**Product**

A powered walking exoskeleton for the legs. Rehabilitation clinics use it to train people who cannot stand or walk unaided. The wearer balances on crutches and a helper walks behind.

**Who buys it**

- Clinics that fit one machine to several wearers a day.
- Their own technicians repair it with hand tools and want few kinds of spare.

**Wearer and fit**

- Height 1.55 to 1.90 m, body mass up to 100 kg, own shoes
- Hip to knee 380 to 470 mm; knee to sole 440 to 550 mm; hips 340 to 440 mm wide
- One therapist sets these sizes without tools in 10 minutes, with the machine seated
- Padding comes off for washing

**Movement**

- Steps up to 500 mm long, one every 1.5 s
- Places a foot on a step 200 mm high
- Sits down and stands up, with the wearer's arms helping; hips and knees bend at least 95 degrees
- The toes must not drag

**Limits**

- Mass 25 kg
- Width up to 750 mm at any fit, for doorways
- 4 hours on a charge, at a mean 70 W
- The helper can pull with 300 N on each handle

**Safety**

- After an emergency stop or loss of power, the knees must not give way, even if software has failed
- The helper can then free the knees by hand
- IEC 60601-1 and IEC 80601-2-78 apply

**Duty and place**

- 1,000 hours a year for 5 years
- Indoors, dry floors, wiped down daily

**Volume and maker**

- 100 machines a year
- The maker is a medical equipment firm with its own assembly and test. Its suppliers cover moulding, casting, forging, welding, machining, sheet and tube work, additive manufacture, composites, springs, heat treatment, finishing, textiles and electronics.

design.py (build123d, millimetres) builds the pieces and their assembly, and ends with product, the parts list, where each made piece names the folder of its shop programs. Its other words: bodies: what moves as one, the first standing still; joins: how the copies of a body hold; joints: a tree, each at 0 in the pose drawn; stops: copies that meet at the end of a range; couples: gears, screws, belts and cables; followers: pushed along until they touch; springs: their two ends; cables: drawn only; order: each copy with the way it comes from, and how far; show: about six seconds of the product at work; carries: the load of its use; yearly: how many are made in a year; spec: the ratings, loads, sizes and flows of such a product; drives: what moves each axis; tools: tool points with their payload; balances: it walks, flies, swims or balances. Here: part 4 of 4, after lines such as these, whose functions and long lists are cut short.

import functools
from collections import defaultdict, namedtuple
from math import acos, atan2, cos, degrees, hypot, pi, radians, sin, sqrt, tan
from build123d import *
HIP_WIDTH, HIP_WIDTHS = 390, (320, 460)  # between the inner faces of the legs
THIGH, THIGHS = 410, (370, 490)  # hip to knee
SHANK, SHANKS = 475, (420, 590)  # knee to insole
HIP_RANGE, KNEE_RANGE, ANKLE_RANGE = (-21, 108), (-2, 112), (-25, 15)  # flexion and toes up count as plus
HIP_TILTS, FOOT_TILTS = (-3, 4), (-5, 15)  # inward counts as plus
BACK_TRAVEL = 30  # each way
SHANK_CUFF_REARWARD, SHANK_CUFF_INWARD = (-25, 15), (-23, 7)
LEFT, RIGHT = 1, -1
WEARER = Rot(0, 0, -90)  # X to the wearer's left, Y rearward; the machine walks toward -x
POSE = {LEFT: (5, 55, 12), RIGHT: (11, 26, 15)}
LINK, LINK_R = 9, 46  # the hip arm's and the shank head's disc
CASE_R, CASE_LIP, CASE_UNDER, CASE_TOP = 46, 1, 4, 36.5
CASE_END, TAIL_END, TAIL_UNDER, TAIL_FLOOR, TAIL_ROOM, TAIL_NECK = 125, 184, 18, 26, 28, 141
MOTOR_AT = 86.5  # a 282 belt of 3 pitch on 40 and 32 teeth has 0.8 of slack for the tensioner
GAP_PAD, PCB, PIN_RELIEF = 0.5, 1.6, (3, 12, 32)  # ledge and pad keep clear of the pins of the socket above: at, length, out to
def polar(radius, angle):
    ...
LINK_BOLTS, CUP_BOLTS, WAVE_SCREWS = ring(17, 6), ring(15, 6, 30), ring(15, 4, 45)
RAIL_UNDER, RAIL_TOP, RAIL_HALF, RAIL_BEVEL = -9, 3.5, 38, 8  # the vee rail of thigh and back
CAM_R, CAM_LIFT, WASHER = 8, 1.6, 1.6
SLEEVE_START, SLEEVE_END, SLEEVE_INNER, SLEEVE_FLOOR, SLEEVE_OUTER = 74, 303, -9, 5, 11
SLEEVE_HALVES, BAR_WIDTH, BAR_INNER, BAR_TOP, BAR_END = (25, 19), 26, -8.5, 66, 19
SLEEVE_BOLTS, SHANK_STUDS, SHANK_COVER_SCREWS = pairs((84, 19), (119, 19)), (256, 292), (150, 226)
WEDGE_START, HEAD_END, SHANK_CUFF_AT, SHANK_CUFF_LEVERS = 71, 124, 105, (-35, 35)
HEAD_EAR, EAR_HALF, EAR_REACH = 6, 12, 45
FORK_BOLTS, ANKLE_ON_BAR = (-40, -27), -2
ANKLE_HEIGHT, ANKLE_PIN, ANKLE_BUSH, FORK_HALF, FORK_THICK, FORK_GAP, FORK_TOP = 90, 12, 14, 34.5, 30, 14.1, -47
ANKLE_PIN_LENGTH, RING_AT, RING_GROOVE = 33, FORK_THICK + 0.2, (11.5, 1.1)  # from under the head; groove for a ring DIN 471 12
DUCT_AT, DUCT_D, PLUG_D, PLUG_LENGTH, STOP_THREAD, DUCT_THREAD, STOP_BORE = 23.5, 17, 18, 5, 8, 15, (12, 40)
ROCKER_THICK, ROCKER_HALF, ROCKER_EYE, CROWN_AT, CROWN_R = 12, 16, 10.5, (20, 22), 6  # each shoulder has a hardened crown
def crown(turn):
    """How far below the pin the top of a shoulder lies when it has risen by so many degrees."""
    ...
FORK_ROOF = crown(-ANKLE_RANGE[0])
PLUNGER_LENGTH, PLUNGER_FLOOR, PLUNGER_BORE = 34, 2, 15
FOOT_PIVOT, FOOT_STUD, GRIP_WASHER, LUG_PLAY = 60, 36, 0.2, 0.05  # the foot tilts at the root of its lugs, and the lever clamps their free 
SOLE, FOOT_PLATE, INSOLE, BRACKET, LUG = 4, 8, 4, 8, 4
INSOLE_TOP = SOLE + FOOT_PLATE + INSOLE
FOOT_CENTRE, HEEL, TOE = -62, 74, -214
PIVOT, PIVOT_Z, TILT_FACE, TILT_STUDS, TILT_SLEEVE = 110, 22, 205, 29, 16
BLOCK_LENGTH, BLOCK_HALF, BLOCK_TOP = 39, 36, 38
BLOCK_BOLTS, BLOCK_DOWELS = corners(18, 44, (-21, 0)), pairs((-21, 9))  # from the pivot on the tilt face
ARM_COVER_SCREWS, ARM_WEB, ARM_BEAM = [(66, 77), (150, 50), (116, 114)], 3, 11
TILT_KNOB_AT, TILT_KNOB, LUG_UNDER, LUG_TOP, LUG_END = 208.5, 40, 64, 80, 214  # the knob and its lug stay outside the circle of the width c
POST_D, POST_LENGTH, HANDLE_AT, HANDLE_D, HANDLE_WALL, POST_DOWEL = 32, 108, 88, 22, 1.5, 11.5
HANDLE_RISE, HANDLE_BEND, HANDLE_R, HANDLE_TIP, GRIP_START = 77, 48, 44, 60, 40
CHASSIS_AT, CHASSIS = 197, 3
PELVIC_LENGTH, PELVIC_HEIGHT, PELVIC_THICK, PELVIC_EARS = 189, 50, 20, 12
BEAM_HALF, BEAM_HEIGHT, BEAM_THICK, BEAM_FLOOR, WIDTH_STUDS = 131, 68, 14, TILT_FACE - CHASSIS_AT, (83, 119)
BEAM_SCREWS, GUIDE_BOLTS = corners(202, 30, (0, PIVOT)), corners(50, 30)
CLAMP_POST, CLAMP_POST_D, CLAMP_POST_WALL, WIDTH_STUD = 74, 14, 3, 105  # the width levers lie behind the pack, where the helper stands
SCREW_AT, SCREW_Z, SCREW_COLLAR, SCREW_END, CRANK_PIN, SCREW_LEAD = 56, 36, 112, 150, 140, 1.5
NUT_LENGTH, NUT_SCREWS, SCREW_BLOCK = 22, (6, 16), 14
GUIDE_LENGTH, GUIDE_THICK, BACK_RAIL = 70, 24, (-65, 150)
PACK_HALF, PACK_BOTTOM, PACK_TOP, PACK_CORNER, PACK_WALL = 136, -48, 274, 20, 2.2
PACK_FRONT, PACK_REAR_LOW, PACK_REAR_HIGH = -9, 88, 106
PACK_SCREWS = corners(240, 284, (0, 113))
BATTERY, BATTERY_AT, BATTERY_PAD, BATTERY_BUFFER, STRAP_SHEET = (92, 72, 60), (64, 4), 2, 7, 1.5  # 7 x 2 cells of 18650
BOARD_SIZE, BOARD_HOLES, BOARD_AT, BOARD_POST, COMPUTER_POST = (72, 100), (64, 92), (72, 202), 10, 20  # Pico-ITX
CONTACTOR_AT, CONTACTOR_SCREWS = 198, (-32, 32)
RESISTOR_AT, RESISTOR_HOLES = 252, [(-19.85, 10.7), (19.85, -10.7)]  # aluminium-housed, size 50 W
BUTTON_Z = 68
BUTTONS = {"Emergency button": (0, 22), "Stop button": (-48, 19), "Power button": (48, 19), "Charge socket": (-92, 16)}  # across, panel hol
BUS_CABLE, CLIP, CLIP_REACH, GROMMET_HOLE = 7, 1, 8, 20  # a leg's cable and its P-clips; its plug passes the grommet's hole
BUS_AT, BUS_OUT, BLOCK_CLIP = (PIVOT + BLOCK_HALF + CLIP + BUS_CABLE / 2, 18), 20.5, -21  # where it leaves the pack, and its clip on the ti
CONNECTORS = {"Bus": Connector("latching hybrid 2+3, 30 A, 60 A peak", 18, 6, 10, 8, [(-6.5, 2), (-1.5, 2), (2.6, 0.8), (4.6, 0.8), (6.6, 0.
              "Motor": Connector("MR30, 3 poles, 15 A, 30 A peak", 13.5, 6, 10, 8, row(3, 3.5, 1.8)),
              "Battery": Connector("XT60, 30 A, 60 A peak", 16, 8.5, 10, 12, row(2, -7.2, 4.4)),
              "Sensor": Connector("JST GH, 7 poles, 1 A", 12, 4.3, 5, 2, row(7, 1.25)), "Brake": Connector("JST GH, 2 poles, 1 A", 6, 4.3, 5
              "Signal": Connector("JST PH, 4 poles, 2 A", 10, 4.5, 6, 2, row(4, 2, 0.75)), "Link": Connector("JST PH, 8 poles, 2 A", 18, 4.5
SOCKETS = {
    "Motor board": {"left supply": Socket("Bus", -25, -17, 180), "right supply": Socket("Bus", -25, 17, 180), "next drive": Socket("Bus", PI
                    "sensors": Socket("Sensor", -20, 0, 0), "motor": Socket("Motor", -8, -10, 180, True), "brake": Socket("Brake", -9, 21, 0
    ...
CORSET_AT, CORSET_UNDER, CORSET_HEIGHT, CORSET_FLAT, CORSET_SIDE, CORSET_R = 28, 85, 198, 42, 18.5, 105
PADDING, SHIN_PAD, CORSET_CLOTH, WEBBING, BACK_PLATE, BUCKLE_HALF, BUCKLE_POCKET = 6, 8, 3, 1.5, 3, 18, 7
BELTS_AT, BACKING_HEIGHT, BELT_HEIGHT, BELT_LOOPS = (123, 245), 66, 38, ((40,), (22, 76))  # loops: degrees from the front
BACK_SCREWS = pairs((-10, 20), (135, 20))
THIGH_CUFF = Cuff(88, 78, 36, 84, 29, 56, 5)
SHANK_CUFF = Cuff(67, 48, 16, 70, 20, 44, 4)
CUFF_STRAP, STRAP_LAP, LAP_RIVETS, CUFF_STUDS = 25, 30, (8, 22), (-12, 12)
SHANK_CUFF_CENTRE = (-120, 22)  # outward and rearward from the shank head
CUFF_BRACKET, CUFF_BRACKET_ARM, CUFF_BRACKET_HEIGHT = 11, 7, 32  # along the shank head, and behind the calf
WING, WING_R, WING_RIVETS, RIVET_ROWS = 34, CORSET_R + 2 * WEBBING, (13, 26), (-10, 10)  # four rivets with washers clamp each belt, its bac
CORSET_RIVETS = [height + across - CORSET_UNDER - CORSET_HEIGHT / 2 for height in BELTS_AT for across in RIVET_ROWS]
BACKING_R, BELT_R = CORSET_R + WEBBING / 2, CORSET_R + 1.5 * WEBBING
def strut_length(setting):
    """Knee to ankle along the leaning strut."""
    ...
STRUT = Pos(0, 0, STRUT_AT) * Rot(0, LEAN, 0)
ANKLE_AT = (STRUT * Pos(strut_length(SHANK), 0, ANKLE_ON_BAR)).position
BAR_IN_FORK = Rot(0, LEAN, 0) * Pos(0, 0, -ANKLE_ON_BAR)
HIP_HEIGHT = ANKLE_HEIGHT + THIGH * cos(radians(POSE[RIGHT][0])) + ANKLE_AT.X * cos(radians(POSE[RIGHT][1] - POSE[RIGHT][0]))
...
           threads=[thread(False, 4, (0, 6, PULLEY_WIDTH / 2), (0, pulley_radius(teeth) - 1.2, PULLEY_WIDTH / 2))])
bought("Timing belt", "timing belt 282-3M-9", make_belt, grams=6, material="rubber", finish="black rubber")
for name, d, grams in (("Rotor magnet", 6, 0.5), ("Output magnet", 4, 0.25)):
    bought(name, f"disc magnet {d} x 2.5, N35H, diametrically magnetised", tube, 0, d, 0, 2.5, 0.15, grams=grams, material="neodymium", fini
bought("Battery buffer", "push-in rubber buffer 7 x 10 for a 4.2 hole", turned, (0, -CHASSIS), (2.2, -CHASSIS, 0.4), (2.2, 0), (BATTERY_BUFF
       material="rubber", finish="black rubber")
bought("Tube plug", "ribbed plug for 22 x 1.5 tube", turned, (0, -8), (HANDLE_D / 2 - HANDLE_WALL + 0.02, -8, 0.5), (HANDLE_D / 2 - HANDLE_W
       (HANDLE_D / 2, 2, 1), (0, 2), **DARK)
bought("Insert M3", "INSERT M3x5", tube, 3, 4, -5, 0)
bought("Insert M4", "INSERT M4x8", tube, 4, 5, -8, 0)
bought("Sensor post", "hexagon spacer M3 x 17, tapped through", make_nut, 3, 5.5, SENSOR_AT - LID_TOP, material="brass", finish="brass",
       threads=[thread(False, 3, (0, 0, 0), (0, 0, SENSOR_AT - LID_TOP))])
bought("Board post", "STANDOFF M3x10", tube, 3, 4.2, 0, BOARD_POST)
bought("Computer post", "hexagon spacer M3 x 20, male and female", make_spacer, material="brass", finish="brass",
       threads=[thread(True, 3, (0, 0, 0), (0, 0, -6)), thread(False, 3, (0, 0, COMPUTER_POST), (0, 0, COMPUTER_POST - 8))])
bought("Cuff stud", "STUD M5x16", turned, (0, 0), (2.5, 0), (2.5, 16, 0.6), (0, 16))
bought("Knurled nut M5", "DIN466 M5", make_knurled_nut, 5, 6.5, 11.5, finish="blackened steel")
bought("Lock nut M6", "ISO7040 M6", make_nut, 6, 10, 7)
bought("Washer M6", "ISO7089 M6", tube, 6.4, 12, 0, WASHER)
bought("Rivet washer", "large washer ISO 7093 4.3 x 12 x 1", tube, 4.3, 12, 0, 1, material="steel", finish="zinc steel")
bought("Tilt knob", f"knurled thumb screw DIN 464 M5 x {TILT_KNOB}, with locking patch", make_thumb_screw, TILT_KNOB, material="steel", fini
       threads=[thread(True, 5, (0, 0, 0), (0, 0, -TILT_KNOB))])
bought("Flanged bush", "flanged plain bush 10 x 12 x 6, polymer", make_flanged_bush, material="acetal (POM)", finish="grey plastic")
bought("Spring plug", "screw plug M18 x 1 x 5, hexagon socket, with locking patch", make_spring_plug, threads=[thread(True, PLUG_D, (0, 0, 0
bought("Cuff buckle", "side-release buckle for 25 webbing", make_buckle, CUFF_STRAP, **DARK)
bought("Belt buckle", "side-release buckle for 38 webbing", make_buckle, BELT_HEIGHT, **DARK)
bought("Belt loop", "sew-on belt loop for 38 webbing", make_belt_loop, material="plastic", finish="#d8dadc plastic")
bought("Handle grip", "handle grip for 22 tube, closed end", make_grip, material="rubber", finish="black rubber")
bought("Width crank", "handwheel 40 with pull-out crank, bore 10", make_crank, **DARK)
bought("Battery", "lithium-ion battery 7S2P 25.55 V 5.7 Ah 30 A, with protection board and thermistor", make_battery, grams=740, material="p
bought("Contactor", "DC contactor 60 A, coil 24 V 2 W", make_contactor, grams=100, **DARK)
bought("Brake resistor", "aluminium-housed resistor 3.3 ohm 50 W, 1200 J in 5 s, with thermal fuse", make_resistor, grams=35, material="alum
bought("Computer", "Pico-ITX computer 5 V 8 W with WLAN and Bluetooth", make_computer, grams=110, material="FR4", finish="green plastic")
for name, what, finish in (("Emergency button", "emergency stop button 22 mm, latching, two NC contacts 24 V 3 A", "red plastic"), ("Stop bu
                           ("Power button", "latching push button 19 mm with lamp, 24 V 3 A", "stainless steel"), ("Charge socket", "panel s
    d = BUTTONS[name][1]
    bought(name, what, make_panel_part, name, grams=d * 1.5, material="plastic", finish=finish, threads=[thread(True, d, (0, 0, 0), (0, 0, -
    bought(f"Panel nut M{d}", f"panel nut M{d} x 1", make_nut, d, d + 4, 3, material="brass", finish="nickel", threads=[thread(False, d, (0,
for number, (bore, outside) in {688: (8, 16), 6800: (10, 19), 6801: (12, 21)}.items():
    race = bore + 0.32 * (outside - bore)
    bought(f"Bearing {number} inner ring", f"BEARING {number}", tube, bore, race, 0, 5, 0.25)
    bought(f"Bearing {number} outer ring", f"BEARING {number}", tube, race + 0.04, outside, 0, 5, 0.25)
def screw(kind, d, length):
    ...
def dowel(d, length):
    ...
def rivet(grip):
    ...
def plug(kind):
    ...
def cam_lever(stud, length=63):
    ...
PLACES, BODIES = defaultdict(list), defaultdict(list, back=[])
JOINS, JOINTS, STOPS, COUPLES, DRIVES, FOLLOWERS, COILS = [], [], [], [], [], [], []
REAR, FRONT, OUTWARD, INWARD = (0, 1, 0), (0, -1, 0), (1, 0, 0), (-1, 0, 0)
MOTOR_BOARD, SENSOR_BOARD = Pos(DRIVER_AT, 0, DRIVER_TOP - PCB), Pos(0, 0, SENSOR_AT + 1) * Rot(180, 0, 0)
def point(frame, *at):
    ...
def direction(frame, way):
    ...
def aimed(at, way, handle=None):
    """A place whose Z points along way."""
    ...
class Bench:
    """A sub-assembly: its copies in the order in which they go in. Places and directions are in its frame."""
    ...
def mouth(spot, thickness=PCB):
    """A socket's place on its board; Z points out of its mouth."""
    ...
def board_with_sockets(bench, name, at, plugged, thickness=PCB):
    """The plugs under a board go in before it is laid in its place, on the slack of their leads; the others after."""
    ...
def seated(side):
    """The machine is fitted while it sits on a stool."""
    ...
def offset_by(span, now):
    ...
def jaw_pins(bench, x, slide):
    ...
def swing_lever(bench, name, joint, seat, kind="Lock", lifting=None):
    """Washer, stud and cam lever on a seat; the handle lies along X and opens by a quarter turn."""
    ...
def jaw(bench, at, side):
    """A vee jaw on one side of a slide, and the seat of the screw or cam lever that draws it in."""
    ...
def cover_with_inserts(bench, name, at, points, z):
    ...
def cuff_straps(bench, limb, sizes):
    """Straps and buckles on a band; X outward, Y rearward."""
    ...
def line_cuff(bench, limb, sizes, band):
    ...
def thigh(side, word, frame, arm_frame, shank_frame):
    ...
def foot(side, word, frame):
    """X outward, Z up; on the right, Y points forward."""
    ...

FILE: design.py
def ankle(side, word, frame):
    lower, rocking, dorsal = f"{word} lower shank", f"{word} ankle rocker", Rot(0, 0, -side * POSE[side][2])
    joint = Bench(f"{word} ankle", frame, lower)
    fork = joint.put("Ankle fork")
    joint.put("Shank bar", BAR_IN_FORK, direction(BAR_IN_FORK, UP), 30)
    joint.fix(screw("Cap screw", 6, 16), [point(BAR_IN_FORK, x, 0, SLEEVE_FLOOR - 6.5) for x in FORK_BOLTS], 0, direction(BAR_IN_FORK, UP), 25)
    for way in (1, -1):  # drawn into the cheeks from between them
        bush = joint.lay("Ankle bush", aimed((0, 0, way * FORK_GAP / 2), (0, 0, -way)))
        joint.steps.append({"put": [bush], "path": [[round(length * v, 3) for v in direction(frame, move)] for length, move in ((8.2, (0, 0, -way)), (30, (1, 0, 0)))]})
        JOINS.append([bush, fork, "press"])
    tongue = joint.aside("rocker", dorsal, rocking)
    rocker = tongue.put("Ankle rocker")
    washers = [tongue.fix("Friction washer", [(FOOT_STUD, way * ROCKER_HALF, 0)], 0, (0, way, 0), 5, join=(rocker, "glue"))[0] for way in (1, -1)]
    joint.take(tongue, direction(dorsal, (1, 0, 0)), 30)
    joint.put("Ankle pin", Pos(0, 0, -FORK_THICK / 2), DOWN, 35, rocking)
    joint.put("Retaining ring", Pos(0, 0, RING_AT - FORK_THICK / 2), travel=5, body=rocking)
    upward, rear = (-1, 0, 0), side * DUCT_AT
    plunger = joint.put("Plunger", aimed((plunger_tip(side), rear, 0), upward), upward, 70, f"{word} plunger")
    spring = joint.put(SPRINGS[side], aimed((plunger_tip(side) - PLUNGER_FLOOR, rear, 0), upward), upward, 66, f"{word} plunger")
    joint.put("Spring plug", aimed((FORK_TOP, rear, 0), upward), upward, 12)
    stop = joint.put("Stop screw", aimed((FORK_TOP, -rear, 0), upward), upward, 58)
    joint.joint(f"{word} ankle", "hinge", lower, rocking, (0, 0, 0), (0, 0, -side), offset_by(ANKLE_RANGE, POSE[side][2]), [(rocker, fork), (rocker, stop)], holds_by="load",
                after=seated(side))  # the spring lifts the toe, and the wearer's foot and the floor press it down
    joint.joint(f"{word} plunger", "slide", lower, f"{word} plunger", (-20, rear, 0), (1, 0, 0), (FORK_ROOF - 0.5 - plunger_tip(side), crown(-ANKLE_RANGE[1]) + 0.5 - plunger_tip(side)))
    FOLLOWERS.append({"joint": f"{word} plunger", "between": [plunger, rocker], "toward": 1})
    COILS.append({"copy": spring, "from": [lower, point(frame, FORK_TOP + PLUG_LENGTH, rear, 0)], "to": [f"{word} plunger", point(frame, plunger_tip(side) - PLUNGER_FLOOR, rear, 0)]})

    shoe, bracket = foot(side, word, frame * dorsal * aimed((ANKLE_HEIGHT, 0, 0), upward, UP))
    joint.take(shoe, direction(dorsal, (1, 0, 0)))
    back, ahead, lug = direction(dorsal, (0, side, 0)), direction(dorsal, (0, -side, 0)), LUG_INNER + LUG
    joint.put("Dowel 6x40", dorsal * aimed((FOOT_PIVOT, -side * 20, 0), (0, side, 0)), back, 45, rocking, (rocker, "press"))
    lever = joint.put(cam_lever(50, 44), dorsal * aimed((FOOT_STUD, -side * lug, 0), (0, -side, 0), (1, 0, 1)), ahead, 55, rocking)
    joint.put("Washer M6", dorsal * aimed((FOOT_STUD, side * lug, 0), (0, side, 0)), back, 12, rocking)
    joint.put("Lock nut M6", dorsal * aimed((FOOT_STUD, side * (lug + WASHER), 0), (0, side, 0)), back, 12, rocking)
    joint.joint(f"{word} foot tilt", "hinge", rocking, shoe.body, point(dorsal, FOOT_PIVOT, 0, 0), direction(dorsal, (0, 1, 0)), FOOT_TILTS, [(lever, bracket)] * 2,
                holds_by=[washers[0], bracket], after=seated(side))
    return joint


def shank(side, word, frame):
    strut, normal = Bench(f"{word} shank", frame, f"{word} shank"), direction(STRUT, UP)
    head = strut.put("Shank head")
    sleeve = strut.put("Shank sleeve", STRUT, normal, 15)
    strut.fix(screw("Cap screw", 5, 20), [point(STRUT, x, y, SLEEVE_OUTER - 7) for x, y in SLEEVE_BOLTS], 0, normal, 30)
    washers = strut.put("Friction washer", [STRUT * Pos(x, 0, SLEEVE_FLOOR) for x in SHANK_STUDS], direction(STRUT, DOWN), 20, join=(sleeve, "glue"))
    strut.put("Shank cover", STRUT * Pos(0, 0, SLEEVE_OUTER), normal, 10)
    strut.fix(screw("Button screw", 3, 8), [point(STRUT, x, 0, SLEEVE_OUTER + 2.5) for x in SHANK_COVER_SCREWS], 0, normal, 15)
    strut.take(ankle(side, word, frame * Pos(ANKLE_AT)), direction(STRUT, (1, 0, 0)), 200)
    bar = f"Shank bar-{len(PLACES['Shank bar'])}"
    strut.put("Clamp plate", STRUT * Pos(sum(SHANK_STUDS) / 2, 0, BAR_INNER - 6), direction(STRUT, DOWN), 10)
    levers = [strut.put(cam_lever(25), STRUT * Pos(x, 0, SLEEVE_OUTER) * Rot(0, 0, turn), normal, 35) for x, turn in zip(SHANK_STUDS, (180, 0))]
    strut.joint(f"{word} shank length", "slide", strut.body, f"{word} lower shank", point(STRUT, SHANK_STUDS[0], 0, 0), direction(STRUT, (1, 0, 0)),
                offset_by(map(strut_length, SHANKS), strut_length(SHANK)), [(levers[1], bar), (levers[0], bar)], holds_by=[washers[0], bar], after=seated(side))

    across = aimed((SHANK_CUFF_AT, 0, 0), (-side, 0, 0), UP)  # X outward, Y rearward
    bracket = strut.put("Cuff bracket", across, DOWN, 10, f"{word} cuff bracket")
    strut.put("Cuff nut plate", Pos(SHANK_CUFF_AT, 0, -LINK - CUFF_BRACKET - 6) * Rot(0, 0, 90), DOWN, 10)
    levers = strut.put(cam_lever(25, 44), [Pos(SHANK_CUFF_AT, side * y, HEAD_EAR - LINK) for y in SHANK_CUFF_LEVERS], travel=35)
    strut.joint(f"{word} cuff rearward", "slide", strut.body, f"{word} cuff bracket", (SHANK_CUFF_AT, 0, -LINK), (0, side, 0), SHANK_CUFF_REARWARD,
                [(lever, bracket) for lever in levers[::-1]], holds_by=[head, bracket])
    sling = strut.aside("cuff", across * Pos(*SHANK_CUFF_CENTRE), f"{word} shank cuff")
    band = sling.put("Shank band")
    studs = sling.put("Cuff stud", [aimed((x, SHANK_CUFF.half - SHANK_CUFF.sheet, 0), REAR) for x in CUFF_STUDS], FRONT, 20, join=(band, "press"))
    straps = cuff_straps(sling, "Shank", SHANK_CUFF)
    line_cuff(sling, "Shank", SHANK_CUFF, band)
    sling.put("Shin pad", way=REAR, travel=12, join=(straps[0], "glue"))  # firm covered foam on self-adhesive hook-and-loop tape, as the liners
    strut.take(sling, (0, -side, 0), 20)
    behind = side * (CUFF_BACK + CUFF_BRACKET_ARM)
    strut.fix("Knurled nut M5", [(SHANK_CUFF_AT, behind, SHANK_CUFF_CENTRE[0] + x) for x in CUFF_STUDS], 0, (0, side, 0), 15, body=sling.body)
    strut.joint(f"{word} cuff inward", "slide", f"{word} cuff bracket", sling.body, (SHANK_CUFF_AT, behind, SHANK_CUFF_CENTRE[0]), DOWN, SHANK_CUFF_INWARD,
                [(stud, bracket) for stud in studs[::-1]], holds_by=[band, bracket])
    return strut

def leg_frames(side):
    """Hip arm, thigh and shank, each with Z outward along the joints."""
    arm = WEARER * aimed((side * (HIP_WIDTH / 2 + LINK), 0, HIP_HEIGHT), (side, 0, 0), REAR)
    upper = arm * Rot(0, 0, -side * (90 + POSE[side][0]))
    return arm, upper, upper * Pos(THIGH, 0) * Rot(0, 0, side * POSE[side][1])


KNOB_TURN = round(360 / PITCH[5] * ((PELVIC_HEIGHT / 2 + (PIVOT_Z + LINK / 2 + 2) * sin(radians(HIP_TILTS[1]))) / cos(radians(HIP_TILTS[1])) - PELVIC_HEIGHT / 2))  # to the full inward tilt


def whole_leg(side, word):
    arm_frame, thigh_frame, shank_frame = leg_frames(side)
    leg, arm = thigh(side, word, thigh_frame, arm_frame, shank_frame), Bench(f"{word} hip arm", arm_frame, f"{word} hip arm")
    plate = arm.put(f"{word.title()} hip arm")
    blocked = Pos(TILT_FACE, side * PIVOT)
    arm.put(dowel(6, 8), [blocked * Pos(x, y, -4.3) for x, y in BLOCK_DOWELS], travel=10, join=(plate, "press"))
    block = arm.put("Tilt block", blocked, travel=10)
    arm.fix(screw("Countersunk screw", 6, 20), [point(blocked, x, y, -LINK) for x, y in BLOCK_BOLTS], 0, DOWN, 25)
    clip = blocked * aimed((BLOCK_CLIP, side * BLOCK_HALF, BUS_OUT - CLIP_REACH), (0, side, 0), UP)
    arm.put("Cable clip", clip, (0, side, 0), 10)
    arm.fix(screw("Button screw", 3, 6), [point(clip, 0, 0, CLIP)], 0, (0, side, 0), 12)
    washers = arm.fix("Friction washer", [point(blocked, -GRIP_WASHER, y, PIVOT_Z) for y in (TILT_STUDS, -TILT_STUDS)], 0, (1, 0, 0), 5, join=(block, "glue"))
    seat = aimed((TILT_KNOB_AT, side * (PIVOT - PELVIC_HEIGHT / 2 - TILT_KNOB), -LINK / 2), (0, -side, 0))  # its tip bears on the slide and sets the tilt
    knob = arm.put("Tilt knob", seat, (0, -side, 0), TILT_KNOB, f"{word} tilt knob")
    arm.joint(f"{word} tilt knob", "screw", arm.body, f"{word} tilt knob", point(seat, 0, 0, -TILT_KNOB / 2), (0, -side, 0),
              (0, 360 * (PIVOT - PELVIC_HEIGHT / 2 - LUG_UNDER + 1) / PITCH[5]), pitch=PITCH[5], comes_out=True)
    for link, frame in ((shank(side, word, shank_frame), shank_frame), (arm, arm_frame)):
        leg.take(link, DOWN, 12)
        leg.fix(screw("Countersunk screw", 6, 20), [point(thigh_frame.inverse() * frame, x, y, -LINK) for x, y in LINK_BOLTS], 0, DOWN, 22, body=link.body)
    leg.joint(f"{word} hip", "hinge", arm.body, f"{word} thigh", (0, 0, 9), (0, 0, -side), offset_by(HIP_RANGE, POSE[side][0]))
    leg.joint(f"{word} knee", "hinge", f"{word} knee unit", f"{word} shank", (THIGH, 0, 9), (0, 0, side), offset_by(KNEE_RANGE, POSE[side][1]))
    return leg, plate, washers[0], knob


SIDES = {LEFT: "left", RIGHT: "right"}
BACK = WEARER * aimed((0, CHASSIS_AT, HIP_HEIGHT), REAR, (-1, 0, 0))  # its X points to the wearer's right
RAIL_IN_BACK = Pos(0, PIVOT, -CHASSIS - RAIL_TOP - GUIDE_THICK) * Rot(0, 0, 90)
BOARD_TOP = BOARD_POST - CHASSIS + PCB
POWER_BOARD, CONTROLLER_BOARD = Pos(*BOARD_AT, BOARD_TOP - PCB), Pos(-BOARD_AT[0], BOARD_AT[1], BOARD_TOP + COMPUTER_POST)


def pelvic_place(side):
    return aimed((-side * PIVOT_OUT, PIVOT, BEAM_FLOOR), UP, (-side, 0, 0))


def back_unit():
    back = Bench("back", BACK, "back")
    chassis = back.put("Chassis")
    back.put("Board post", [Pos(x, y, -CHASSIS) for x, y in BOARD_POSTS[1] + BOARD_POSTS[-1]], DOWN, 15, join=(chassis, "press"))
    back.fix("Clinch nut M4", CONTACTOR_NUTS, -CHASSIS, DOWN, 10, join=(chassis, "press"))
    back.fix("Battery buffer", BATTERY_STOPS, 0, travel=10, join=(chassis, "press"))
    frame = back.put("Back frame", Pos(0, PIVOT), travel=20)
    back.fix(screw("Button screw", 4, 10), BEAM_SCREWS, -CHASSIS, DOWN, 15)
    rail = back.aside("guide", RAIL_IN_BACK)
    guide = rail.put("Back guide")
    pin = rail.put(dowel(5, 12), Pos(0, 0, RAIL_TOP - 4), DOWN, 12, join=(guide, "press"))
    back.take(rail, DOWN, 15)
    back.fix(screw("Countersunk screw", 6, 20), [(x, PIVOT + y) for x, y in GUIDE_BOLTS], BEAM_FLOOR, travel=25)

    slides, nuts = {}, {}
    for side, word in SIDES.items():
        out, body = (-side, 0, 0), f"{word} pelvic slide"
        slides[side] = back.put("Pelvic slide", pelvic_place(side), travel=20, body=body)
        spindle, axis = back.aside(f"{word} width screw"), aimed((0, SCREW_AT, SCREW_Z), out, UP)
        block = spindle.put("Screw block", Pos(-side * SCREW_BLOCK_AT, SCREW_AT))
        for way in (1, -1):
            spindle.fix("Flanged bush", [(-side * SCREW_BLOCK_AT + way * SCREW_BLOCK / 2, SCREW_AT, SCREW_Z)], 0, (way, 0, 0), 8, join=(block, "press"))
        lead = spindle.put("Width screw", axis, (side, 0, 0), 40, f"{word} width screw")
        nut_at = -side * (PIVOT_OUT - PELVIC_LENGTH + NUT_LENGTH / 2)
        nut = spindle.put("Width nut", Pos(nut_at, SCREW_AT, SCREW_Z - NUT_Z), (side, 0, 0), 60, body)
        back.take(spindle, travel=50)
        back.fix(screw("Button screw", 4, 12), [(x, y) for x, y in BLOCK_SCREWS if x * side < 0], -CHASSIS, DOWN, 15)
        back.fix(screw("Cap screw", 4, 14), [(nut_at + x - NUT_LENGTH / 2, PIVOT - 19) for x in NUT_SCREWS], SCREW_Z - NUT_Z + 6, travel=20, body=body)
        back.joint(f"{word} width crank", "hinge", "back", f"{word} width screw", (-side * SCREW_BLOCK_AT, SCREW_AT, SCREW_Z), (side, 0, 0),
                   [360 * end / SCREW_LEAD for end in WIDTH_TRAVEL], after={**seated(side), f"{word} inner width lock": 90, f"{word} outer width lock": 90})
        COUPLES.append({"follows": f"{word} hip width", "drive": f"{word} width crank", "ratio": SCREW_LEAD / 360, "between": [nut, lead]})

    for side in SIDES:
        at = Pos(side * BATTERY_AT[0], BATTERY_AT[1])
        back.put("Battery", at, travel=70)
        clamp = back.aside(f"battery clamp {SIDES[side]}", at)
        strap = clamp.put("Battery clamp", Rot(90, 0, 0))
        clamp.put("Battery pad", Pos(0, 0, BATTERY[2] - 0.5), DOWN, 70, join=(strap, "glue"))
        back.take(clamp, travel=70)
    back.fix(screw("Cap screw", 3, 5), BATTERY_CLAMP_SCREWS, STRAP_SHEET, travel=10)
    back.put("Contactor", Pos(0, CONTACTOR_AT))
    back.fix(screw("Cap screw", 4, 8), CONTACTOR_NUTS, 3, travel=15)
    back.put("Brake resistor", Pos(0, RESISTOR_AT), travel=20)
    back.fix(screw("Cap screw", 3, 5), RESISTOR_SCREWS, 2, travel=20)
    sockets = board_with_sockets(back, "Power board", POWER_BOARD, [use for use in SOCKETS["Power board"] if "leg" not in use])
    back.fix(screw("Cap screw", 3, 6), BOARD_POSTS[1], BOARD_TOP, travel=15)
    back.put("Computer", Pos(-BOARD_AT[0], BOARD_AT[1], BOARD_TOP - PCB), travel=15)
    back.fix("Computer post", BOARD_POSTS[-1], BOARD_TOP, travel=15)
    board_with_sockets(back, "Controller board", CONTROLLER_BOARD, SOCKETS["Controller board"])
    back.fix(screw("Cap screw", 3, 6), BOARD_POSTS[-1], BOARD_TOP + COMPUTER_POST + PCB, travel=15)

    front = back.put("Pack front", way=DOWN, travel=60)
    rail.steps = back.steps
    jaw_pins(rail, 0, guide)
    slide = back.put("Back slide", RAIL_IN_BACK, DOWN, 15, "corset")
    for side, word in SIDES.items():
        clamp, seat = jaw(back, RAIL_IN_BACK, side)
        swing_lever(back, f"{word} height lever", f"{word} height lock", seat)
    back.joint("back height", "slide", "back", "corset", point(RAIL_IN_BACK, 0, 0, 0), (0, 1, 0), (-BACK_TRAVEL, BACK_TRAVEL), [(pin, slide)] * 2, holds_by=[clamp, slide],
               after={f"{word} height lock": 90 for word in SIDES.values()})
    return back, frame, slides, front, sockets


def close_pack(back, frame, slides, front, sockets):
    """After the legs, whose cables are led in and plugged. The lid's leads are long enough to be plugged while it stands beside the pack."""
    for side, word in SIDES.items():
        back.put(plug("Bus"), POWER_BOARD * mouth(SOCKETS["Power board"][f"{word} leg"]), travel=8, join=(sockets[f"{word} leg"], "press"))
        back.fix("Grommet", [(side * PACK_HALF, *BUS_AT)], 0, (side, 0, 0), 8, join=(front, "snap"))
    lid = back.aside("lid")
    shell = lid.put("Pack rear")
    lid.fix("Insert M4", PACK_SCREWS, 0, DOWN, 12, join=(shell, "press"))
    for name, (x, d) in BUTTONS.items():
        lid.put(name, aimed((x, PACK_TOP, BUTTON_Z), REAR), REAR)
        lid.put(f"Panel nut M{d}", aimed((x, PACK_TOP - PACK_WALL, BUTTON_Z), FRONT, OUTWARD), FRONT, 30)
    back.take(lid, travel=80)
    back.fix(screw("Button screw", 4, 16), PACK_SCREWS, PACK_FRONT, DOWN, 20)
    for side, word in SIDES.items():
        crank = back.put("Width crank", aimed((0, SCREW_AT, SCREW_Z), (-side, 0, 0), UP), (-side, 0, 0), 20, f"{word} width screw")
        back.put(dowel(3, 18), aimed((-side * CRANK_PIN, SCREW_AT + 9, SCREW_Z), FRONT), FRONT, 20, f"{word} width screw", (crank, "press"))
        studs = []
        for x, place in zip(WIDTH_STUDS, ("inner", "outer")):
            back.put("Clamp post", Pos(-side * x, PIVOT, BEAM_FLOOR + PELVIC_THICK), travel=CLAMP_POST + 4)
            seat = aimed((-side * x, PIVOT, BEAM_FLOOR + PELVIC_THICK + CLAMP_POST), UP, (side, -1, 0))
            studs.append(swing_lever(back, f"{word} {place} width lever", f"{word} {place} width lock", seat, "Width")[1])
        back.joint(f"{word} hip width", "slide", "back", f"{word} pelvic slide", (-side * WIDTH_STUDS[0], PIVOT, BEAM_FLOOR), (-side, 0, 0), WIDTH_TRAVEL,
                   [(stud, slides[side]) for stud in studs[::-1]], holds_by=[frame, slides[side]])


def corset(machine):
    """The soft parts are sewn first. The belts' rear ends lie between cloth and back plate, and the rivets pass through all of them."""
    waist = Bench("waist", WEARER * Pos(0, CORSET_AT, HIP_HEIGHT + CORSET_UNDER + CORSET_HEIGHT / 2), "corset")
    waist.steps = machine.steps
    sides, inside = {side: Rot(0, 90 - 90 * side, 0) for side in SIDES}, CORSET_R - CORSET_CLOTH
    waist.put("Back plate", way=FRONT, travel=10)
    waist.fix(screw("Button screw", 5, 12), [(y, CORSET_SIDE + WING_R, PIVOT + x - CORSET_UNDER - CORSET_HEIGHT / 2) for x, y in BACK_SCREWS], 0, FRONT, 15)
    sewn = waist.aside("corset")
    halves = {side: sewn.put("Corset half", turned_over, (side, 0, 0), 20) for side, turned_over in sides.items()}
    for way in (1, -1):
        sewn.put("Body pad", aimed((0, way * (CORSET_SIDE + inside), 0), (0, -way, 0), OUTWARD), (0, -way, 0), 15, join=(halves[LEFT], "glue"))  # covered foam on hook-and-loop tape
    for height, backing, loops in zip(BELTS_AT, ("Lower belt backing", "Upper belt backing"), BELT_LOOPS):
        row, belts = Pos(0, 0, height - CORSET_UNDER - CORSET_HEIGHT / 2), []
        for side, turned_over in sides.items():
            under = sewn.put(backing, row * turned_over, (side, 0, 0), 30, join=(halves[side], "sew"))
            belts.append(sewn.put("Waist belt", row * turned_over, (side, 0, 0), 30, join=(under, "sew")))
            for angle in loops:
                at = row * turned_over * Pos(CORSET_FLAT, -CORSET_SIDE) * Rot(0, 0, angle + 180) * Pos(0, CORSET_R + WEBBING)
                sewn.put("Belt loop", at, direction(at, REAR), 8, join=(under, "sew"))
        buckle = sewn.put("Belt buckle", row * Pos(0, -CORSET_SIDE - BELT_R), FRONT, 12)
        JOINS.extend([belt, buckle, "sew"] for belt in belts)
    waist.take(sewn, FRONT, 40)
    for side in SIDES:
        for angle in WING_RIVETS:
            inward = Vector(-side * sin(radians(angle)), -cos(radians(angle)), 0)
            spots = [Vector(side * CORSET_FLAT, CORSET_SIDE, z) - inward * inside for z in CORSET_RIVETS]
            washers = waist.fix("Rivet washer", [tuple(spot) for spot in spots], 0, tuple(inward), 5)
            rivets = waist.fix(rivet(WING_R + BACK_PLATE - inside + 1), [tuple(spot + inward) for spot in spots], 0, tuple(inward), 15)
            JOINS.extend([copy, washer, "stake"] for copy, washer in zip(rivets, washers))


def exoskeleton():
    machine, frame, slides, front, sockets = back_unit()
    for side, word in SIDES.items():
        body, at = f"{word} pelvic slide", pelvic_place(side)
        handle = machine.aside(f"{word} handle", at * Pos(0, 0, PELVIC_EARS), body)
        post = handle.put("Handle post")
        handle.put(dowel(4, 10), Pos(0, POST_DOWEL, -4.5), DOWN, 10, join=(post, "press"))
        upright, up = aimed((0, 0, HANDLE_AT), (0, -side, 0), (side, 0, 0)), (0, -side, 0)
        tubing = handle.put("Handle", upright, up, join=(post, "glue"))  # bedded in epoxy, and pinned by the screw
        handle.fix(screw("Countersunk screw", 6, 40), [(0, 0)], POST_LENGTH, travel=45)
        handle.fix("Tube plug", [point(upright, 0, 0, -POST_D / 2)], 0, (0, side, 0), 12, join=(tubing, "press"))
        handle.put("Handle grip", upright, along=tubing, join=(tubing, "glue"))
        machine.take(handle, travel=15)
        leg, plate, washer, knob = whole_leg(side, word)
        machine.take(leg, DOWN, 30)
        machine.put("Tilt pin", at, DOWN, 65, body)
        machine.fix(screw("Cap screw", 8, 80), [point(at, 0, 0, -BLOCK_LENGTH - 3.1)], 0, DOWN, 85, body=body)
        # Four friction washers: 2 x 2.5 kN x 2 faces x 0.6 x 29 = 174 Nm, against 134 with the wearer on one foot
        machine.put("Friction washer", [at * Pos(0, y, PELVIC_EARS) for y in (TILT_STUDS, -TILT_STUDS)], travel=12, body=f"{word} hip arm")
        for way in (1, -1):  # the handles lean together, clear of the width crank
            seat = at * Pos(0, way * TILT_STUDS, PELVIC_EARS + GRIP_WASHER) * Rot(0, 0, 180 + way * 12)
            lever = machine.lay(cam_lever(25, 44), seat, f"{word} hip arm")
            machine.steps.append({"put": [lever], "path": [[round(length * v, 3) for v in direction(machine.frame * seat, move)] for length, move in ((30, UP), (120, (-1, 0, 0)))]})
        machine.joint(f"{word} hip tilt", "hinge", body, f"{word} hip arm", point(at, 0, 0, -20), (0, 0, side), HIP_TILTS, [(plate, slides[side]), (knob, slides[side])],
                      holds_by=[washer, slides[side]], after={**seated(side), f"{word} tilt knob": KNOB_TURN})
        arm = Bench(f"{word} arm", leg_frames(side)[0], f"{word} hip arm")
        arm.steps, points = machine.steps, [(x, side * y) for x, y in ARM_COVER_SCREWS]
        cover_with_inserts(arm, f"{word.title()} arm cover", Location(), points, 0)
        arm.fix(screw("Cap screw", 3, 8), points, -ARM_WEB, DOWN, 18)
    close_pack(machine, frame, slides, front, sockets)
    corset(machine)
    return machine.steps


ORDER = exoskeleton()


# ================================================================ cables
def cable(d, *runs, finish="black rubber"):
    """Runs of (body, frame, corner, corner, ...); every corner is rounded to a little over three diameters."""
    spots = [(body, (frame * Pos(*corner)).position) for body, frame, *corners_ in runs for corner in corners_]
    ways = [(b - a).normalized() for (_, a), (_, b) in zip(spots, spots[1:])]
    through = [(*spots[0], ways[0])]
    for (body, at), a, b in zip(spots[1:], ways, ways[1:]):
        half, r = radians(a.get_angle(b)) / 2, 3.15 * d
        crest = [(body, at + (b - a).normalized() * (r / cos(half) - r), (a + b).normalized())] * (half > 0.4)
        through += [(body, at - a * r * tan(half), a), *crest, (body, at + b * r * tan(half), b)]
    through.append((*spots[-1], ways[-1]))
    apart = [here for here, after in zip(through[1:], through[2:]) if min((here[1] - other[1]).length for other in (after, through[0])) > 1.5]
    return {"d": d, "finish": finish, "through": [[body, [round(v, 2) for v in at], [round(v, 4) for v in way]] for body, at, way in (through[0], *apart, through[-1])]}


def plug_end(board, at, use, thickness=PCB):
    spot = SOCKETS[board][use]
    return tuple((at * mouth(spot, thickness) * Pos(0, 0, CONNECTORS[spot.kind].plug)).position)


def over_plug(board, use, z, aside=0):
    """The last corner above an upright plug, and the plug."""
    x, y, top = plug_end(board, POWER_BOARD if board == "Power board" else CONTROLLER_BOARD, use)
    return (x + aside, y, z), (x + aside, y, top)


def drive_cables(body, frame, braked):
    end = functools.partial(plug_end, "Motor board", MOTOR_BOARD)
    x, y, z = end("motor")
    leads, low, turn = [], TAIL_FLOOR + 2, 0.5
    for lane, colour in zip((3.5, 0, -3.5), ("red", "yellow", "blue")):  # a loop under the board lets it be lifted out and plugged
        out, back, far, near = y + lane, 2 * turn - y - lane, 176 - lane, x - 11 + lane
        leads.append(cable(2.2, (body, frame, (MOTOR_AT + sqrt(33**2 - out**2), out, low), (far, out, low), (far, back, low), (155, back, low), (144, back, z), (near, back, z),
                                 (near, out, z), (x + 0.1, out, z)), finish=f"{colour} rubber"))
    start, finish = plug_end("Sensor board", SENSOR_BOARD, "sensors", 1), end("sensors")
    leads.append(cable(2, (body, frame, start, (132, 0, start[2]), (141, 7, start[2]), (151, 7, start[2]), (151, 0, finish[2]), finish), finish="grey rubber"))
    x, y, z = end("brake")
    return leads + [cable(2.4, (body, frame, (MOTOR_AT + 23.5, 0, 5.3), (CASE_END + 5, 0, 5.3), (CASE_END + 5, 0, low), (149, 0, low), (159, 0, z - 2),
                                (172, 0, z - 2), (172, y, z), (x, y, z)))] * braked


def leg_cables(side, word):
    arm, upper, _ = leg_frames(side)
    lower, hip, knee = upper * Pos(THIGH, 0) * Rot(0, 0, 180), f"{word} thigh", f"{word} knee unit"
    plug_, (y, z), r = plug_end("Motor board", MOTOR_BOARD, f"{word} supply"), BUS_AT, CASE_R + 4
    in_pack = [*over_plug("Power board", f"{word} leg", 86)[::-1], (-side * 112, y, 86), (-side * 112, y, z)]  # the loop pays out as the hips widen
    in_arm = [(x, side * up, out) for x, up, out in ((CHASSIS_AT + z, y, BUS_OUT), (143, y, BUS_OUT), (143, 80, BUS_OUT), (62, 58, 15))]  # the wave takes up the hip's swing
    wrap = [(*polar(r / cos(radians(15)), side * angle), out) for angle, out in ((195, 15), (225, 21), (255, 26))]
    supply = cable(BUS_CABLE, ("back", BACK, *in_pack), (f"{word} hip arm", arm, *in_arm),
                   (hip, upper, *wrap, (42, -side * r, 27), (72, -side * r, 42), (92, -side * r, 42), (107, *plug_[1:]), plug_))
    x, y, z = plug_end("Motor board", MOTOR_BOARD, "next drive")
    to_knee, fold = [], 222
    for d, pin, lane, colour in ((3.6, 0, 46.5, "red"), (3.6, 1, 50.3, "black"), (2.8, 3, 53.8, "grey")):  # single leads, one over the other, in an S that straightens as the thigh is drawn out
        out = y + CONNECTORS["Bus"].pins[pin][0]
        half_loop = [(x, out, z), (x + 5.5, out, z), (200, out, lane), (fold, out, lane), (fold, 0, lane)]
        to_knee.append(cable(d, (hip, upper, *half_loop), (knee, lower, *half_loop[::-1]), finish=f"{colour} rubber"))
    return [supply, *to_knee, *drive_cables(hip, upper, False), *drive_cables(knee, lower, True)]


def pack_cables():
    power, control = functools.partial(over_plug, "Power board"), functools.partial(over_plug, "Controller board")
    lead = lambda d, *corners_, finish="black rubber": cable(d, ("back", BACK, *corners_), finish=finish)
    button = lambda name, y: [(BUTTONS[name][0], PACK_TOP - 1.25 * BUTTONS[name][1], BUTTON_Z), (BUTTONS[name][0], y, BUTTON_Z)]
    top, between, leads = BATTERY_AT[1] + BATTERY[1] / 2, sum(WIDTH_STUDS) / 2, []
    for aside, finish in ((3.6, "red rubber"), (-3.6, "black rubber")):
        leads += [lead(3.6, (between + aside, top, 53), (between + aside, 125, 53), (power("right battery", 53, aside)[0][0], 144, 53), *power("right battery", 53, aside), finish=finish),
                  lead(3.6, (aside - 30, top, 53), (aside - 30, 66, 53), (power("left battery", 53, aside)[0][0], 134, 53), *power("left battery", 53, aside), finish=finish)]
    for x, z, aside in ((10, 52, -3.6), (-10, 62, 3.6)):
        leads.append(lead(3.6, (x, CONTACTOR_AT - 12, 36), (x, CONTACTOR_AT - 12, z), *power("contactor", z, aside), finish="red rubber"))
    for x, z, aside in ((33, 40, 3.5), (-33, 36, -3.5)):
        leads.append(lead(2.6, (x, RESISTOR_AT, 9), (x, RESISTOR_AT, z), *power("resistor", z, aside), finish="white rubber"))
    return leads + [lead(3, (0, CONTACTOR_AT + 14, 30), (0, CONTACTOR_AT + 14, 45), *power("coil", 45)),
                    lead(3.5, *button("Emergency button", 140), (26, 140, 72), (26, 238, 72), *power("emergency stop", 60)),  # the lid's four leads hang in loops
                    lead(3.5, *button("Power button", 140), (76, 140, 72), (76, 222, 72), *power("power button", 72)),
                    lead(3, *button("Stop button", 140), (-72, 140, BUTTON_Z), (-72, 200, BUTTON_Z), *control("stop button", BUTTON_Z)),
                    lead(4, *button("Charge socket", 238), (-92, 170, 88), (-60, 134, 88), (20, 134, 90), *power("charger", 92)),
                    lead(4.5, *power("controller", 82)[::-1], *control("power board", 82), finish="grey rubber"),
                    lead(3.5, (24 - BOARD_AT[0], 239, 14), (-26, 239, 14), (-26, 239, 52), *control("computer", 52), finish="grey rubber")]


CABLES = pack_cables() + leg_cables(LEFT, "left") + leg_cables(RIGHT, "right")


def copies(name):
    shape = SHAPES[name]()
    return [at * shape for at in PLACES[name]]


if __name__ == "__main__":
    assembly = Compound(children=[
        *copies("Chassis"),  # Chassis
        *copies("Board post"),  # Board post
        *copies("Clinch nut M4"),  # Clinch nut M4
        *copies("Battery buffer"),  # Battery buffer
        *copies("Back frame"),  # Back frame
        *copies("Button screw M4x10"),  # Button screw M4x10
        *copies("Back guide"),  # Back guide
        *copies("Dowel 5x12"),  # Dowel 5x12
        *copies("Countersunk screw M6x20"),  # Countersunk screw M6x20
        *copies("Pelvic slide"),  # Pelvic slide
        *copies("Screw block"),  # Screw block
        *copies("Flanged bush"),  # Flanged bush
        *copies("Width screw"),  # Width screw
        *copies("Width nut"),  # Width nut
        *copies("Button screw M4x12"),  # Button screw M4x12
        *copies("Cap screw M4x14"),  # Cap screw M4x14
        *copies("Battery"),  # Battery
        *copies("Battery clamp"),  # Battery clamp
        *copies("Battery pad"),  # Battery pad
        *copies("Cap screw M3x5"),  # Cap screw M3x5
        *copies("Contactor"),  # Contactor
        *copies("Cap screw M4x8"),  # Cap screw M4x8
        *copies("Brake resistor"),  # Brake resistor
        *copies("Power board"),  # Power board
        *copies("Battery socket, upright"),  # Battery socket, upright
        *copies("Bus socket, upright"),  # Bus socket, upright
        *copies("Signal socket, upright"),  # Signal socket, upright
        *copies("Motor socket, upright"),  # Motor socket, upright
        *copies("Link socket, upright"),  # Link socket, upright
        *copies("Battery plug"),  # Battery plug
        *copies("Signal plug"),  # Signal plug
        *copies("Motor plug"),  # Motor plug
        *copies("Link plug"),  # Link plug
        *copies("Cap screw M3x6"),  # Cap screw M3x6
        *copies("Computer"),  # Computer
        *copies("Computer post"),  # Computer post
        *copies("Controller board"),  # Controller board
        *copies("Pack front"),  # Pack front
        *copies("Dowel 6x16"),  # Dowel 6x16
        *copies("Back slide"),  # Back slide
        *copies("Clamp jaw"),  # Clamp jaw
        *copies("Washer M6"),  # Washer M6
        *copies("Lock stud"),  # Lock stud
        *copies("Lock lever"),  # Lock lever
        *copies("Handle post"),  # Handle post
        *copies("Dowel 4x10"),  # Dowel 4x10
        *copies("Handle"),  # Handle
        *copies("Countersunk screw M6x40"),  # Countersunk screw M6x40
        *copies("Tube plug"),  # Tube plug
        *copies("Handle grip"),  # Handle grip
        *copies("Drive housing"),  # Drive housing
        *copies("Stop pin"),  # Stop pin
        *copies("Bearing 6800 inner ring"),  # Bearing 6800 inner ring
        *copies("Bearing 6800 outer ring"),  # Bearing 6800 outer ring
        *copies("Stator"),  # Stator
        *copies("Lip seal"),  # Lip seal
        *copies("Roller bearing inner ring"),  # Roller bearing inner ring
        *copies("Roller bearing outer ring"),  # Roller bearing outer ring
        *copies("Output hub"),  # Output hub
        *copies("Bearing 688 inner ring"),  # Bearing 688 inner ring
        *copies("Bearing 688 outer ring"),  # Bearing 688 outer ring
        *copies("Encoder rod"),  # Encoder rod
        *copies("Output magnet"),  # Output magnet
        *copies("Dowel 6x8"),  # Dowel 6x8
        *copies("Friction shim"),  # Friction shim
        *copies("Clamp disc"),  # Clamp disc
        *copies("Bearing shim"),  # Bearing shim
        *copies("Spline spacer"),  # Spline spacer
        *copies("O-ring"),  # O-ring
        *copies("Flexspline"),  # Flexspline
        *copies("Button screw M5x12"),  # Button screw M5x12
        *copies("Circular spline"),  # Circular spline
        *copies("Input shaft"),  # Input shaft
        *copies("Wave generator"),  # Wave generator
        *copies("Countersunk screw M3x8"),  # Countersunk screw M3x8
        *copies("Reducer lid"),  # Reducer lid
        *copies("Sensor post"),  # Sensor post
        *copies("Bearing 6801 inner ring"),  # Bearing 6801 inner ring
        *copies("Bearing 6801 outer ring"),  # Bearing 6801 outer ring
        *copies("Cap screw M3x30"),  # Cap screw M3x30
        *copies("Motor shaft"),  # Motor shaft
        *copies("Rotor"),  # Rotor
        *copies("Rotor magnet"),  # Rotor magnet
        *copies("Motor lid"),  # Motor lid
        *copies("Cap screw M3x10"),  # Cap screw M3x10
        *copies("Reducer pulley"),  # Reducer pulley
        *copies("Set screw M4x8"),  # Set screw M4x8
        *copies("Motor pulley"),  # Motor pulley
        *copies("Timing belt"),  # Timing belt
        *copies("Tensioner stud"),  # Tensioner stud
        *copies("Tensioner roller"),  # Tensioner roller
        *copies("Sensor board"),  # Sensor board
        *copies("Sensor socket"),  # Sensor socket
        *copies("Sensor plug"),  # Sensor plug
        *copies("Button screw M3x6"),  # Button screw M3x6
        *copies("Gap pad"),  # Gap pad
        *copies("Motor board"),  # Motor board
        *copies("Bus socket"),  # Bus socket
        *copies("Motor socket"),  # Motor socket
        *copies("Brake socket"),  # Brake socket
        *copies("Bus plug"),  # Bus plug
        *copies("Button screw M3x8"),  # Button screw M3x8
        *copies("Cable clip"),  # Cable clip
        *copies("Thigh carrier"),  # Thigh carrier
        *copies("Dowel 6x12"),  # Dowel 6x12
        *copies("Countersunk screw M6x25"),  # Countersunk screw M6x25
        *copies("Knee brake"),  # Knee brake
        *copies("Brake lever"),  # Brake lever
        *copies("Brake disc"),  # Brake disc
        *copies("Cap screw M3x16"),  # Cap screw M3x16
        *copies("Thigh slide"),  # Thigh slide
        *copies("Brake plug"),  # Brake plug
        *copies("Button screw M6x20"),  # Button screw M6x20
        *copies("Lock spring"),  # Lock spring
        *copies("Index jaw"),  # Index jaw
        *copies("Dowel 3x6"),  # Dowel 3x6
        *copies("Knee cover"),  # Knee cover
        *copies("Insert M3"),  # Insert M3
        *copies("Cap screw M3x35"),  # Cap screw M3x35
        *copies("Cap screw M3x20"),  # Cap screw M3x20
        *copies("Upper thigh cover"),  # Upper thigh cover
        *copies("Cuff holder"),  # Cuff holder
        *copies("Countersunk screw M5x16"),  # Countersunk screw M5x16
        *copies("Thigh band"),  # Thigh band
        *copies("Cuff bar"),  # Cuff bar
        *copies("Button screw M6x16"),  # Button screw M6x16
        *copies("Thigh strap"),  # Thigh strap
        *copies("Rivet 4x6.5"),  # Rivet 4x6.5
        *copies("Inner thigh strap"),  # Inner thigh strap
        *copies("Cuff buckle"),  # Cuff buckle
        *copies("Thigh liner"),  # Thigh liner
        *copies("Cap screw M4x12"),  # Cap screw M4x12
        *copies("Index plunger"),  # Index plunger
        *copies("Index knob"),  # Index knob
        *copies("Left hip arm"),  # Left hip arm
        *copies("Tilt block"),  # Tilt block
        *copies("Friction washer"),  # Friction washer
        *copies("Tilt knob"),  # Tilt knob
        *copies("Shank head"),  # Shank head
        *copies("Shank sleeve"),  # Shank sleeve
        *copies("Cap screw M5x20"),  # Cap screw M5x20
        *copies("Shank cover"),  # Shank cover
        *copies("Ankle fork"),  # Ankle fork
        *copies("Shank bar"),  # Shank bar
        *copies("Cap screw M6x16"),  # Cap screw M6x16
        *copies("Ankle bush"),  # Ankle bush
        *copies("Ankle rocker"),  # Ankle rocker
        *copies("Ankle pin"),  # Ankle pin
        *copies("Retaining ring"),  # Retaining ring
        *copies("Plunger"),  # Plunger
        *copies("Left ankle spring"),  # Left ankle spring
        *copies("Spring plug"),  # Spring plug
        *copies("Stop screw"),  # Stop screw
        *copies("Foot plate"),  # Foot plate
        *copies("Foot bracket"),  # Foot bracket
        *copies("Heel cup"),  # Heel cup
        *copies("Rivet 4x12"),  # Rivet 4x12
        *copies("Insole"),  # Insole
        *copies("Instep strap"),  # Instep strap
        *copies("Rivet 4x9.5"),  # Rivet 4x9.5
        *copies("Belt buckle"),  # Belt buckle
        *copies("Midfoot strap"),  # Midfoot strap
        *copies("Toe strap"),  # Toe strap
        *copies("Sole"),  # Sole
        *copies("Dowel 6x40"),  # Dowel 6x40
        *copies("Cam lever M6x50 short"),  # Cam lever M6x50 short
        *copies("Lock nut M6"),  # Lock nut M6
        *copies("Clamp plate"),  # Clamp plate
        *copies("Cam lever M6x25"),  # Cam lever M6x25

        *copies("Cuff bracket"),  # Cuff bracket
        *copies("Cuff nut plate"),  # Cuff nut plate
        *copies("Cam lever M6x25 short"),  # Cam lever M6x25 short
        *copies("Shank band"),  # Shank band
        *copies("Cuff stud"),  # Cuff stud
        *copies("Shank strap"),  # Shank strap
        *copies("Rivet 4x5.5"),  # Rivet 4x5.5
        *copies("Shank liner"),  # Shank liner
        *copies("Shin pad"),  # Shin pad
        *copies("Knurled nut M5"),  # Knurled nut M5
        *copies("Tilt pin"),  # Tilt pin
        *copies("Cap screw M8x80"),  # Cap screw M8x80
        *copies("Left arm cover"),  # Left arm cover
        *copies("Cap screw M3x8"),  # Cap screw M3x8
        *copies("Right hip arm"),  # Right hip arm
        *copies("Right ankle spring"),  # Right ankle spring
        *copies("Right arm cover"),  # Right arm cover
        *copies("Grommet"),  # Grommet
        *copies("Pack rear"),  # Pack rear
        *copies("Insert M4"),  # Insert M4
        *copies("Emergency button"),  # Emergency button
        *copies("Panel nut M22"),  # Panel nut M22
        *copies("Stop button"),  # Stop button
        *copies("Panel nut M19"),  # Panel nut M19
        *copies("Power button"),  # Power button
        *copies("Charge socket"),  # Charge socket
        *copies("Panel nut M16"),  # Panel nut M16
        *copies("Button screw M4x16"),  # Button screw M4x16
        *copies("Width crank"),  # Width crank
        *copies("Dowel 3x18"),  # Dowel 3x18
        *copies("Clamp post"),  # Clamp post
        *copies("Width stud"),  # Width stud
        *copies("Width lever"),  # Width lever
        *copies("Back plate"),  # Back plate
        *copies("Corset half"),  # Corset half
        *copies("Body pad"),  # Body pad
        *copies("Lower belt backing"),  # Lower belt backing
        *copies("Waist belt"),  # Waist belt
        *copies("Belt loop"),  # Belt loop
        *copies("Upper belt backing"),  # Upper belt backing
        *copies("Rivet washer"),  # Rivet washer
        *copies("Rivet 4x10"),  # Rivet 4x10
    ])


def gait(left, right, seconds):
    """Hip, knee and ankle angles of both legs, counted from standing straight."""
    return {"move": {f"{SIDES[side]} {joint}": angle - now for side, angles in ((LEFT, left), (RIGHT, right)) for joint, angle, now in zip(("hip", "knee", "ankle"), angles, POSE[side])},
            "seconds": seconds}


STRIDE = [(40, 75, 8), (26, 10, 0), (4, 8, 4), (-10, 12, 12), (3, 60, 5)]  # lift, reach, stance, push off, fold

product = {
    "name": "Powered lower-limb walking exoskeleton",
    "yearly": 100,
    "pieces": PIECES,
    "bodies": dict(BODIES),
    "joins": JOINS,
    "joints": JOINTS,
    "stops": STOPS,
    "couples": COUPLES,
    "followers": FOLLOWERS,
    "springs": COILS,
    "drives": DRIVES,
    # Rails. Battery: two 7S2P packs, 25.55 V, each through a 30 A fuse of the power board; the charger feeds them with 29.4 V, 7 A through a 10 A fuse.
    #   Drive: the battery rail behind the contactor, 60 A peak; a 30 A fuse and one cable (2 x 2.5 mm2, the CAN pair and RUN) for each leg, to the hip's board;
    #     two silicone leads of 2.5 mm2 and a three-core one for CAN and RUN go on to the knee's.
    #     A bridge draws the motor's 22 A only at full speed: hip and knee rising together at 110 Nm and 60 degrees a second take 20 A, and the controller caps each leg at 28 A.
    #     Above 31.5 V the power board's chopper puts what the motors give back into the brake resistor, 300 W; sitting down gives 490 J.
    #   Logic: 5 V, 3 A from the power board's converter behind the power button, to the controller and through it to the computer; 3.3 V on each board.
    #   RUN: 25.55 V, 0.7 A from the power button through the emergency button's first contact, to the contactor's coil and down both legs.
    # Motors: three 1.5 mm2 leads to the three half bridges of their own motor board, each with a shunt, 10 A at the joint's rated torque and 22 A at its peak.
    # Encoders: two AS5047D on each sensor board, for rotor and output, by a 7-core cable to that motor board's SPI. The joints' currents tell which leg stands.
    # Knee brakes: two leads from RUN to the low-side switch of the knee's motor board, 0.3 A. The lever at the front of each thigh releases one by hand.
    # Emergency button: it takes RUN away, so that with no software the contactor opens, the knee brakes close and the bridges short their motors, which damps the hips.
    #   Its second contact is an input of the controller, as is the stop button. Computer: 5 V and a serial line from the controller; the wearer's and helper's remotes reach it by radio.
    "cables": CABLES,
    "order": ORDER,
    "balances": True,  # it does not balance itself: the wearer does, on crutches and with a helper at the handles
    # A swinging leg carries the leg of a wearer of 100 kg; the standing one has the whole wearer on its foot plate.
    "tools": [{"on": f"{name}-{k + 1}", "at": point(at, *centre), "payload_kg": kg} for name, centre, kg in (
        ("Thigh band", (0, 0, 0), 10), ("Shank band", (0, 0, 0), 4.6), ("Foot bracket", (FOOT_CENTRE, 0, INSOLE_TOP), 1.4)) for k, at in enumerate(PLACES[name])],
    "carries": [{"on": ["Insole-2"], "newtons": 1000}],
    "show": [gait(STRIDE[0], STRIDE[2], 0.6), gait(STRIDE[1], STRIDE[3], 0.7), gait(STRIDE[2], STRIDE[4], 0.7), gait(STRIDE[2], STRIDE[0], 0.6), gait(STRIDE[3], STRIDE[1], 0.7),
             gait(STRIDE[4], STRIDE[2], 0.7), gait((85, 105, 5), STRIDE[2], 1.3), gait(POSE[LEFT], POSE[RIGHT], 1.3)],
    "spec": {"grams": 25000, "volts": 25.55, "watts": 70, "run_hours": 4,
             "loads": [{"on": "Handle-1", "newtons": 300, "way": [1, 0, 0], "at": point(PLACES["Handle"][0], 0, 0, HANDLE_RISE - POST_D / 2)}, {"joint": "left knee", "newton_metres": 110},
                       *({"on": f"{name}-1", "newtons": newtons, "way": direction(PLACES[name][0], REAR), "at": point(PLACES[name][0], 0, sizes.half - sizes.sheet, 0)}
                         for name, sizes, newtons in (("Thigh band", THIGH_CUFF, 670), ("Shank band", SHANK_CUFF, 870)))]},
}
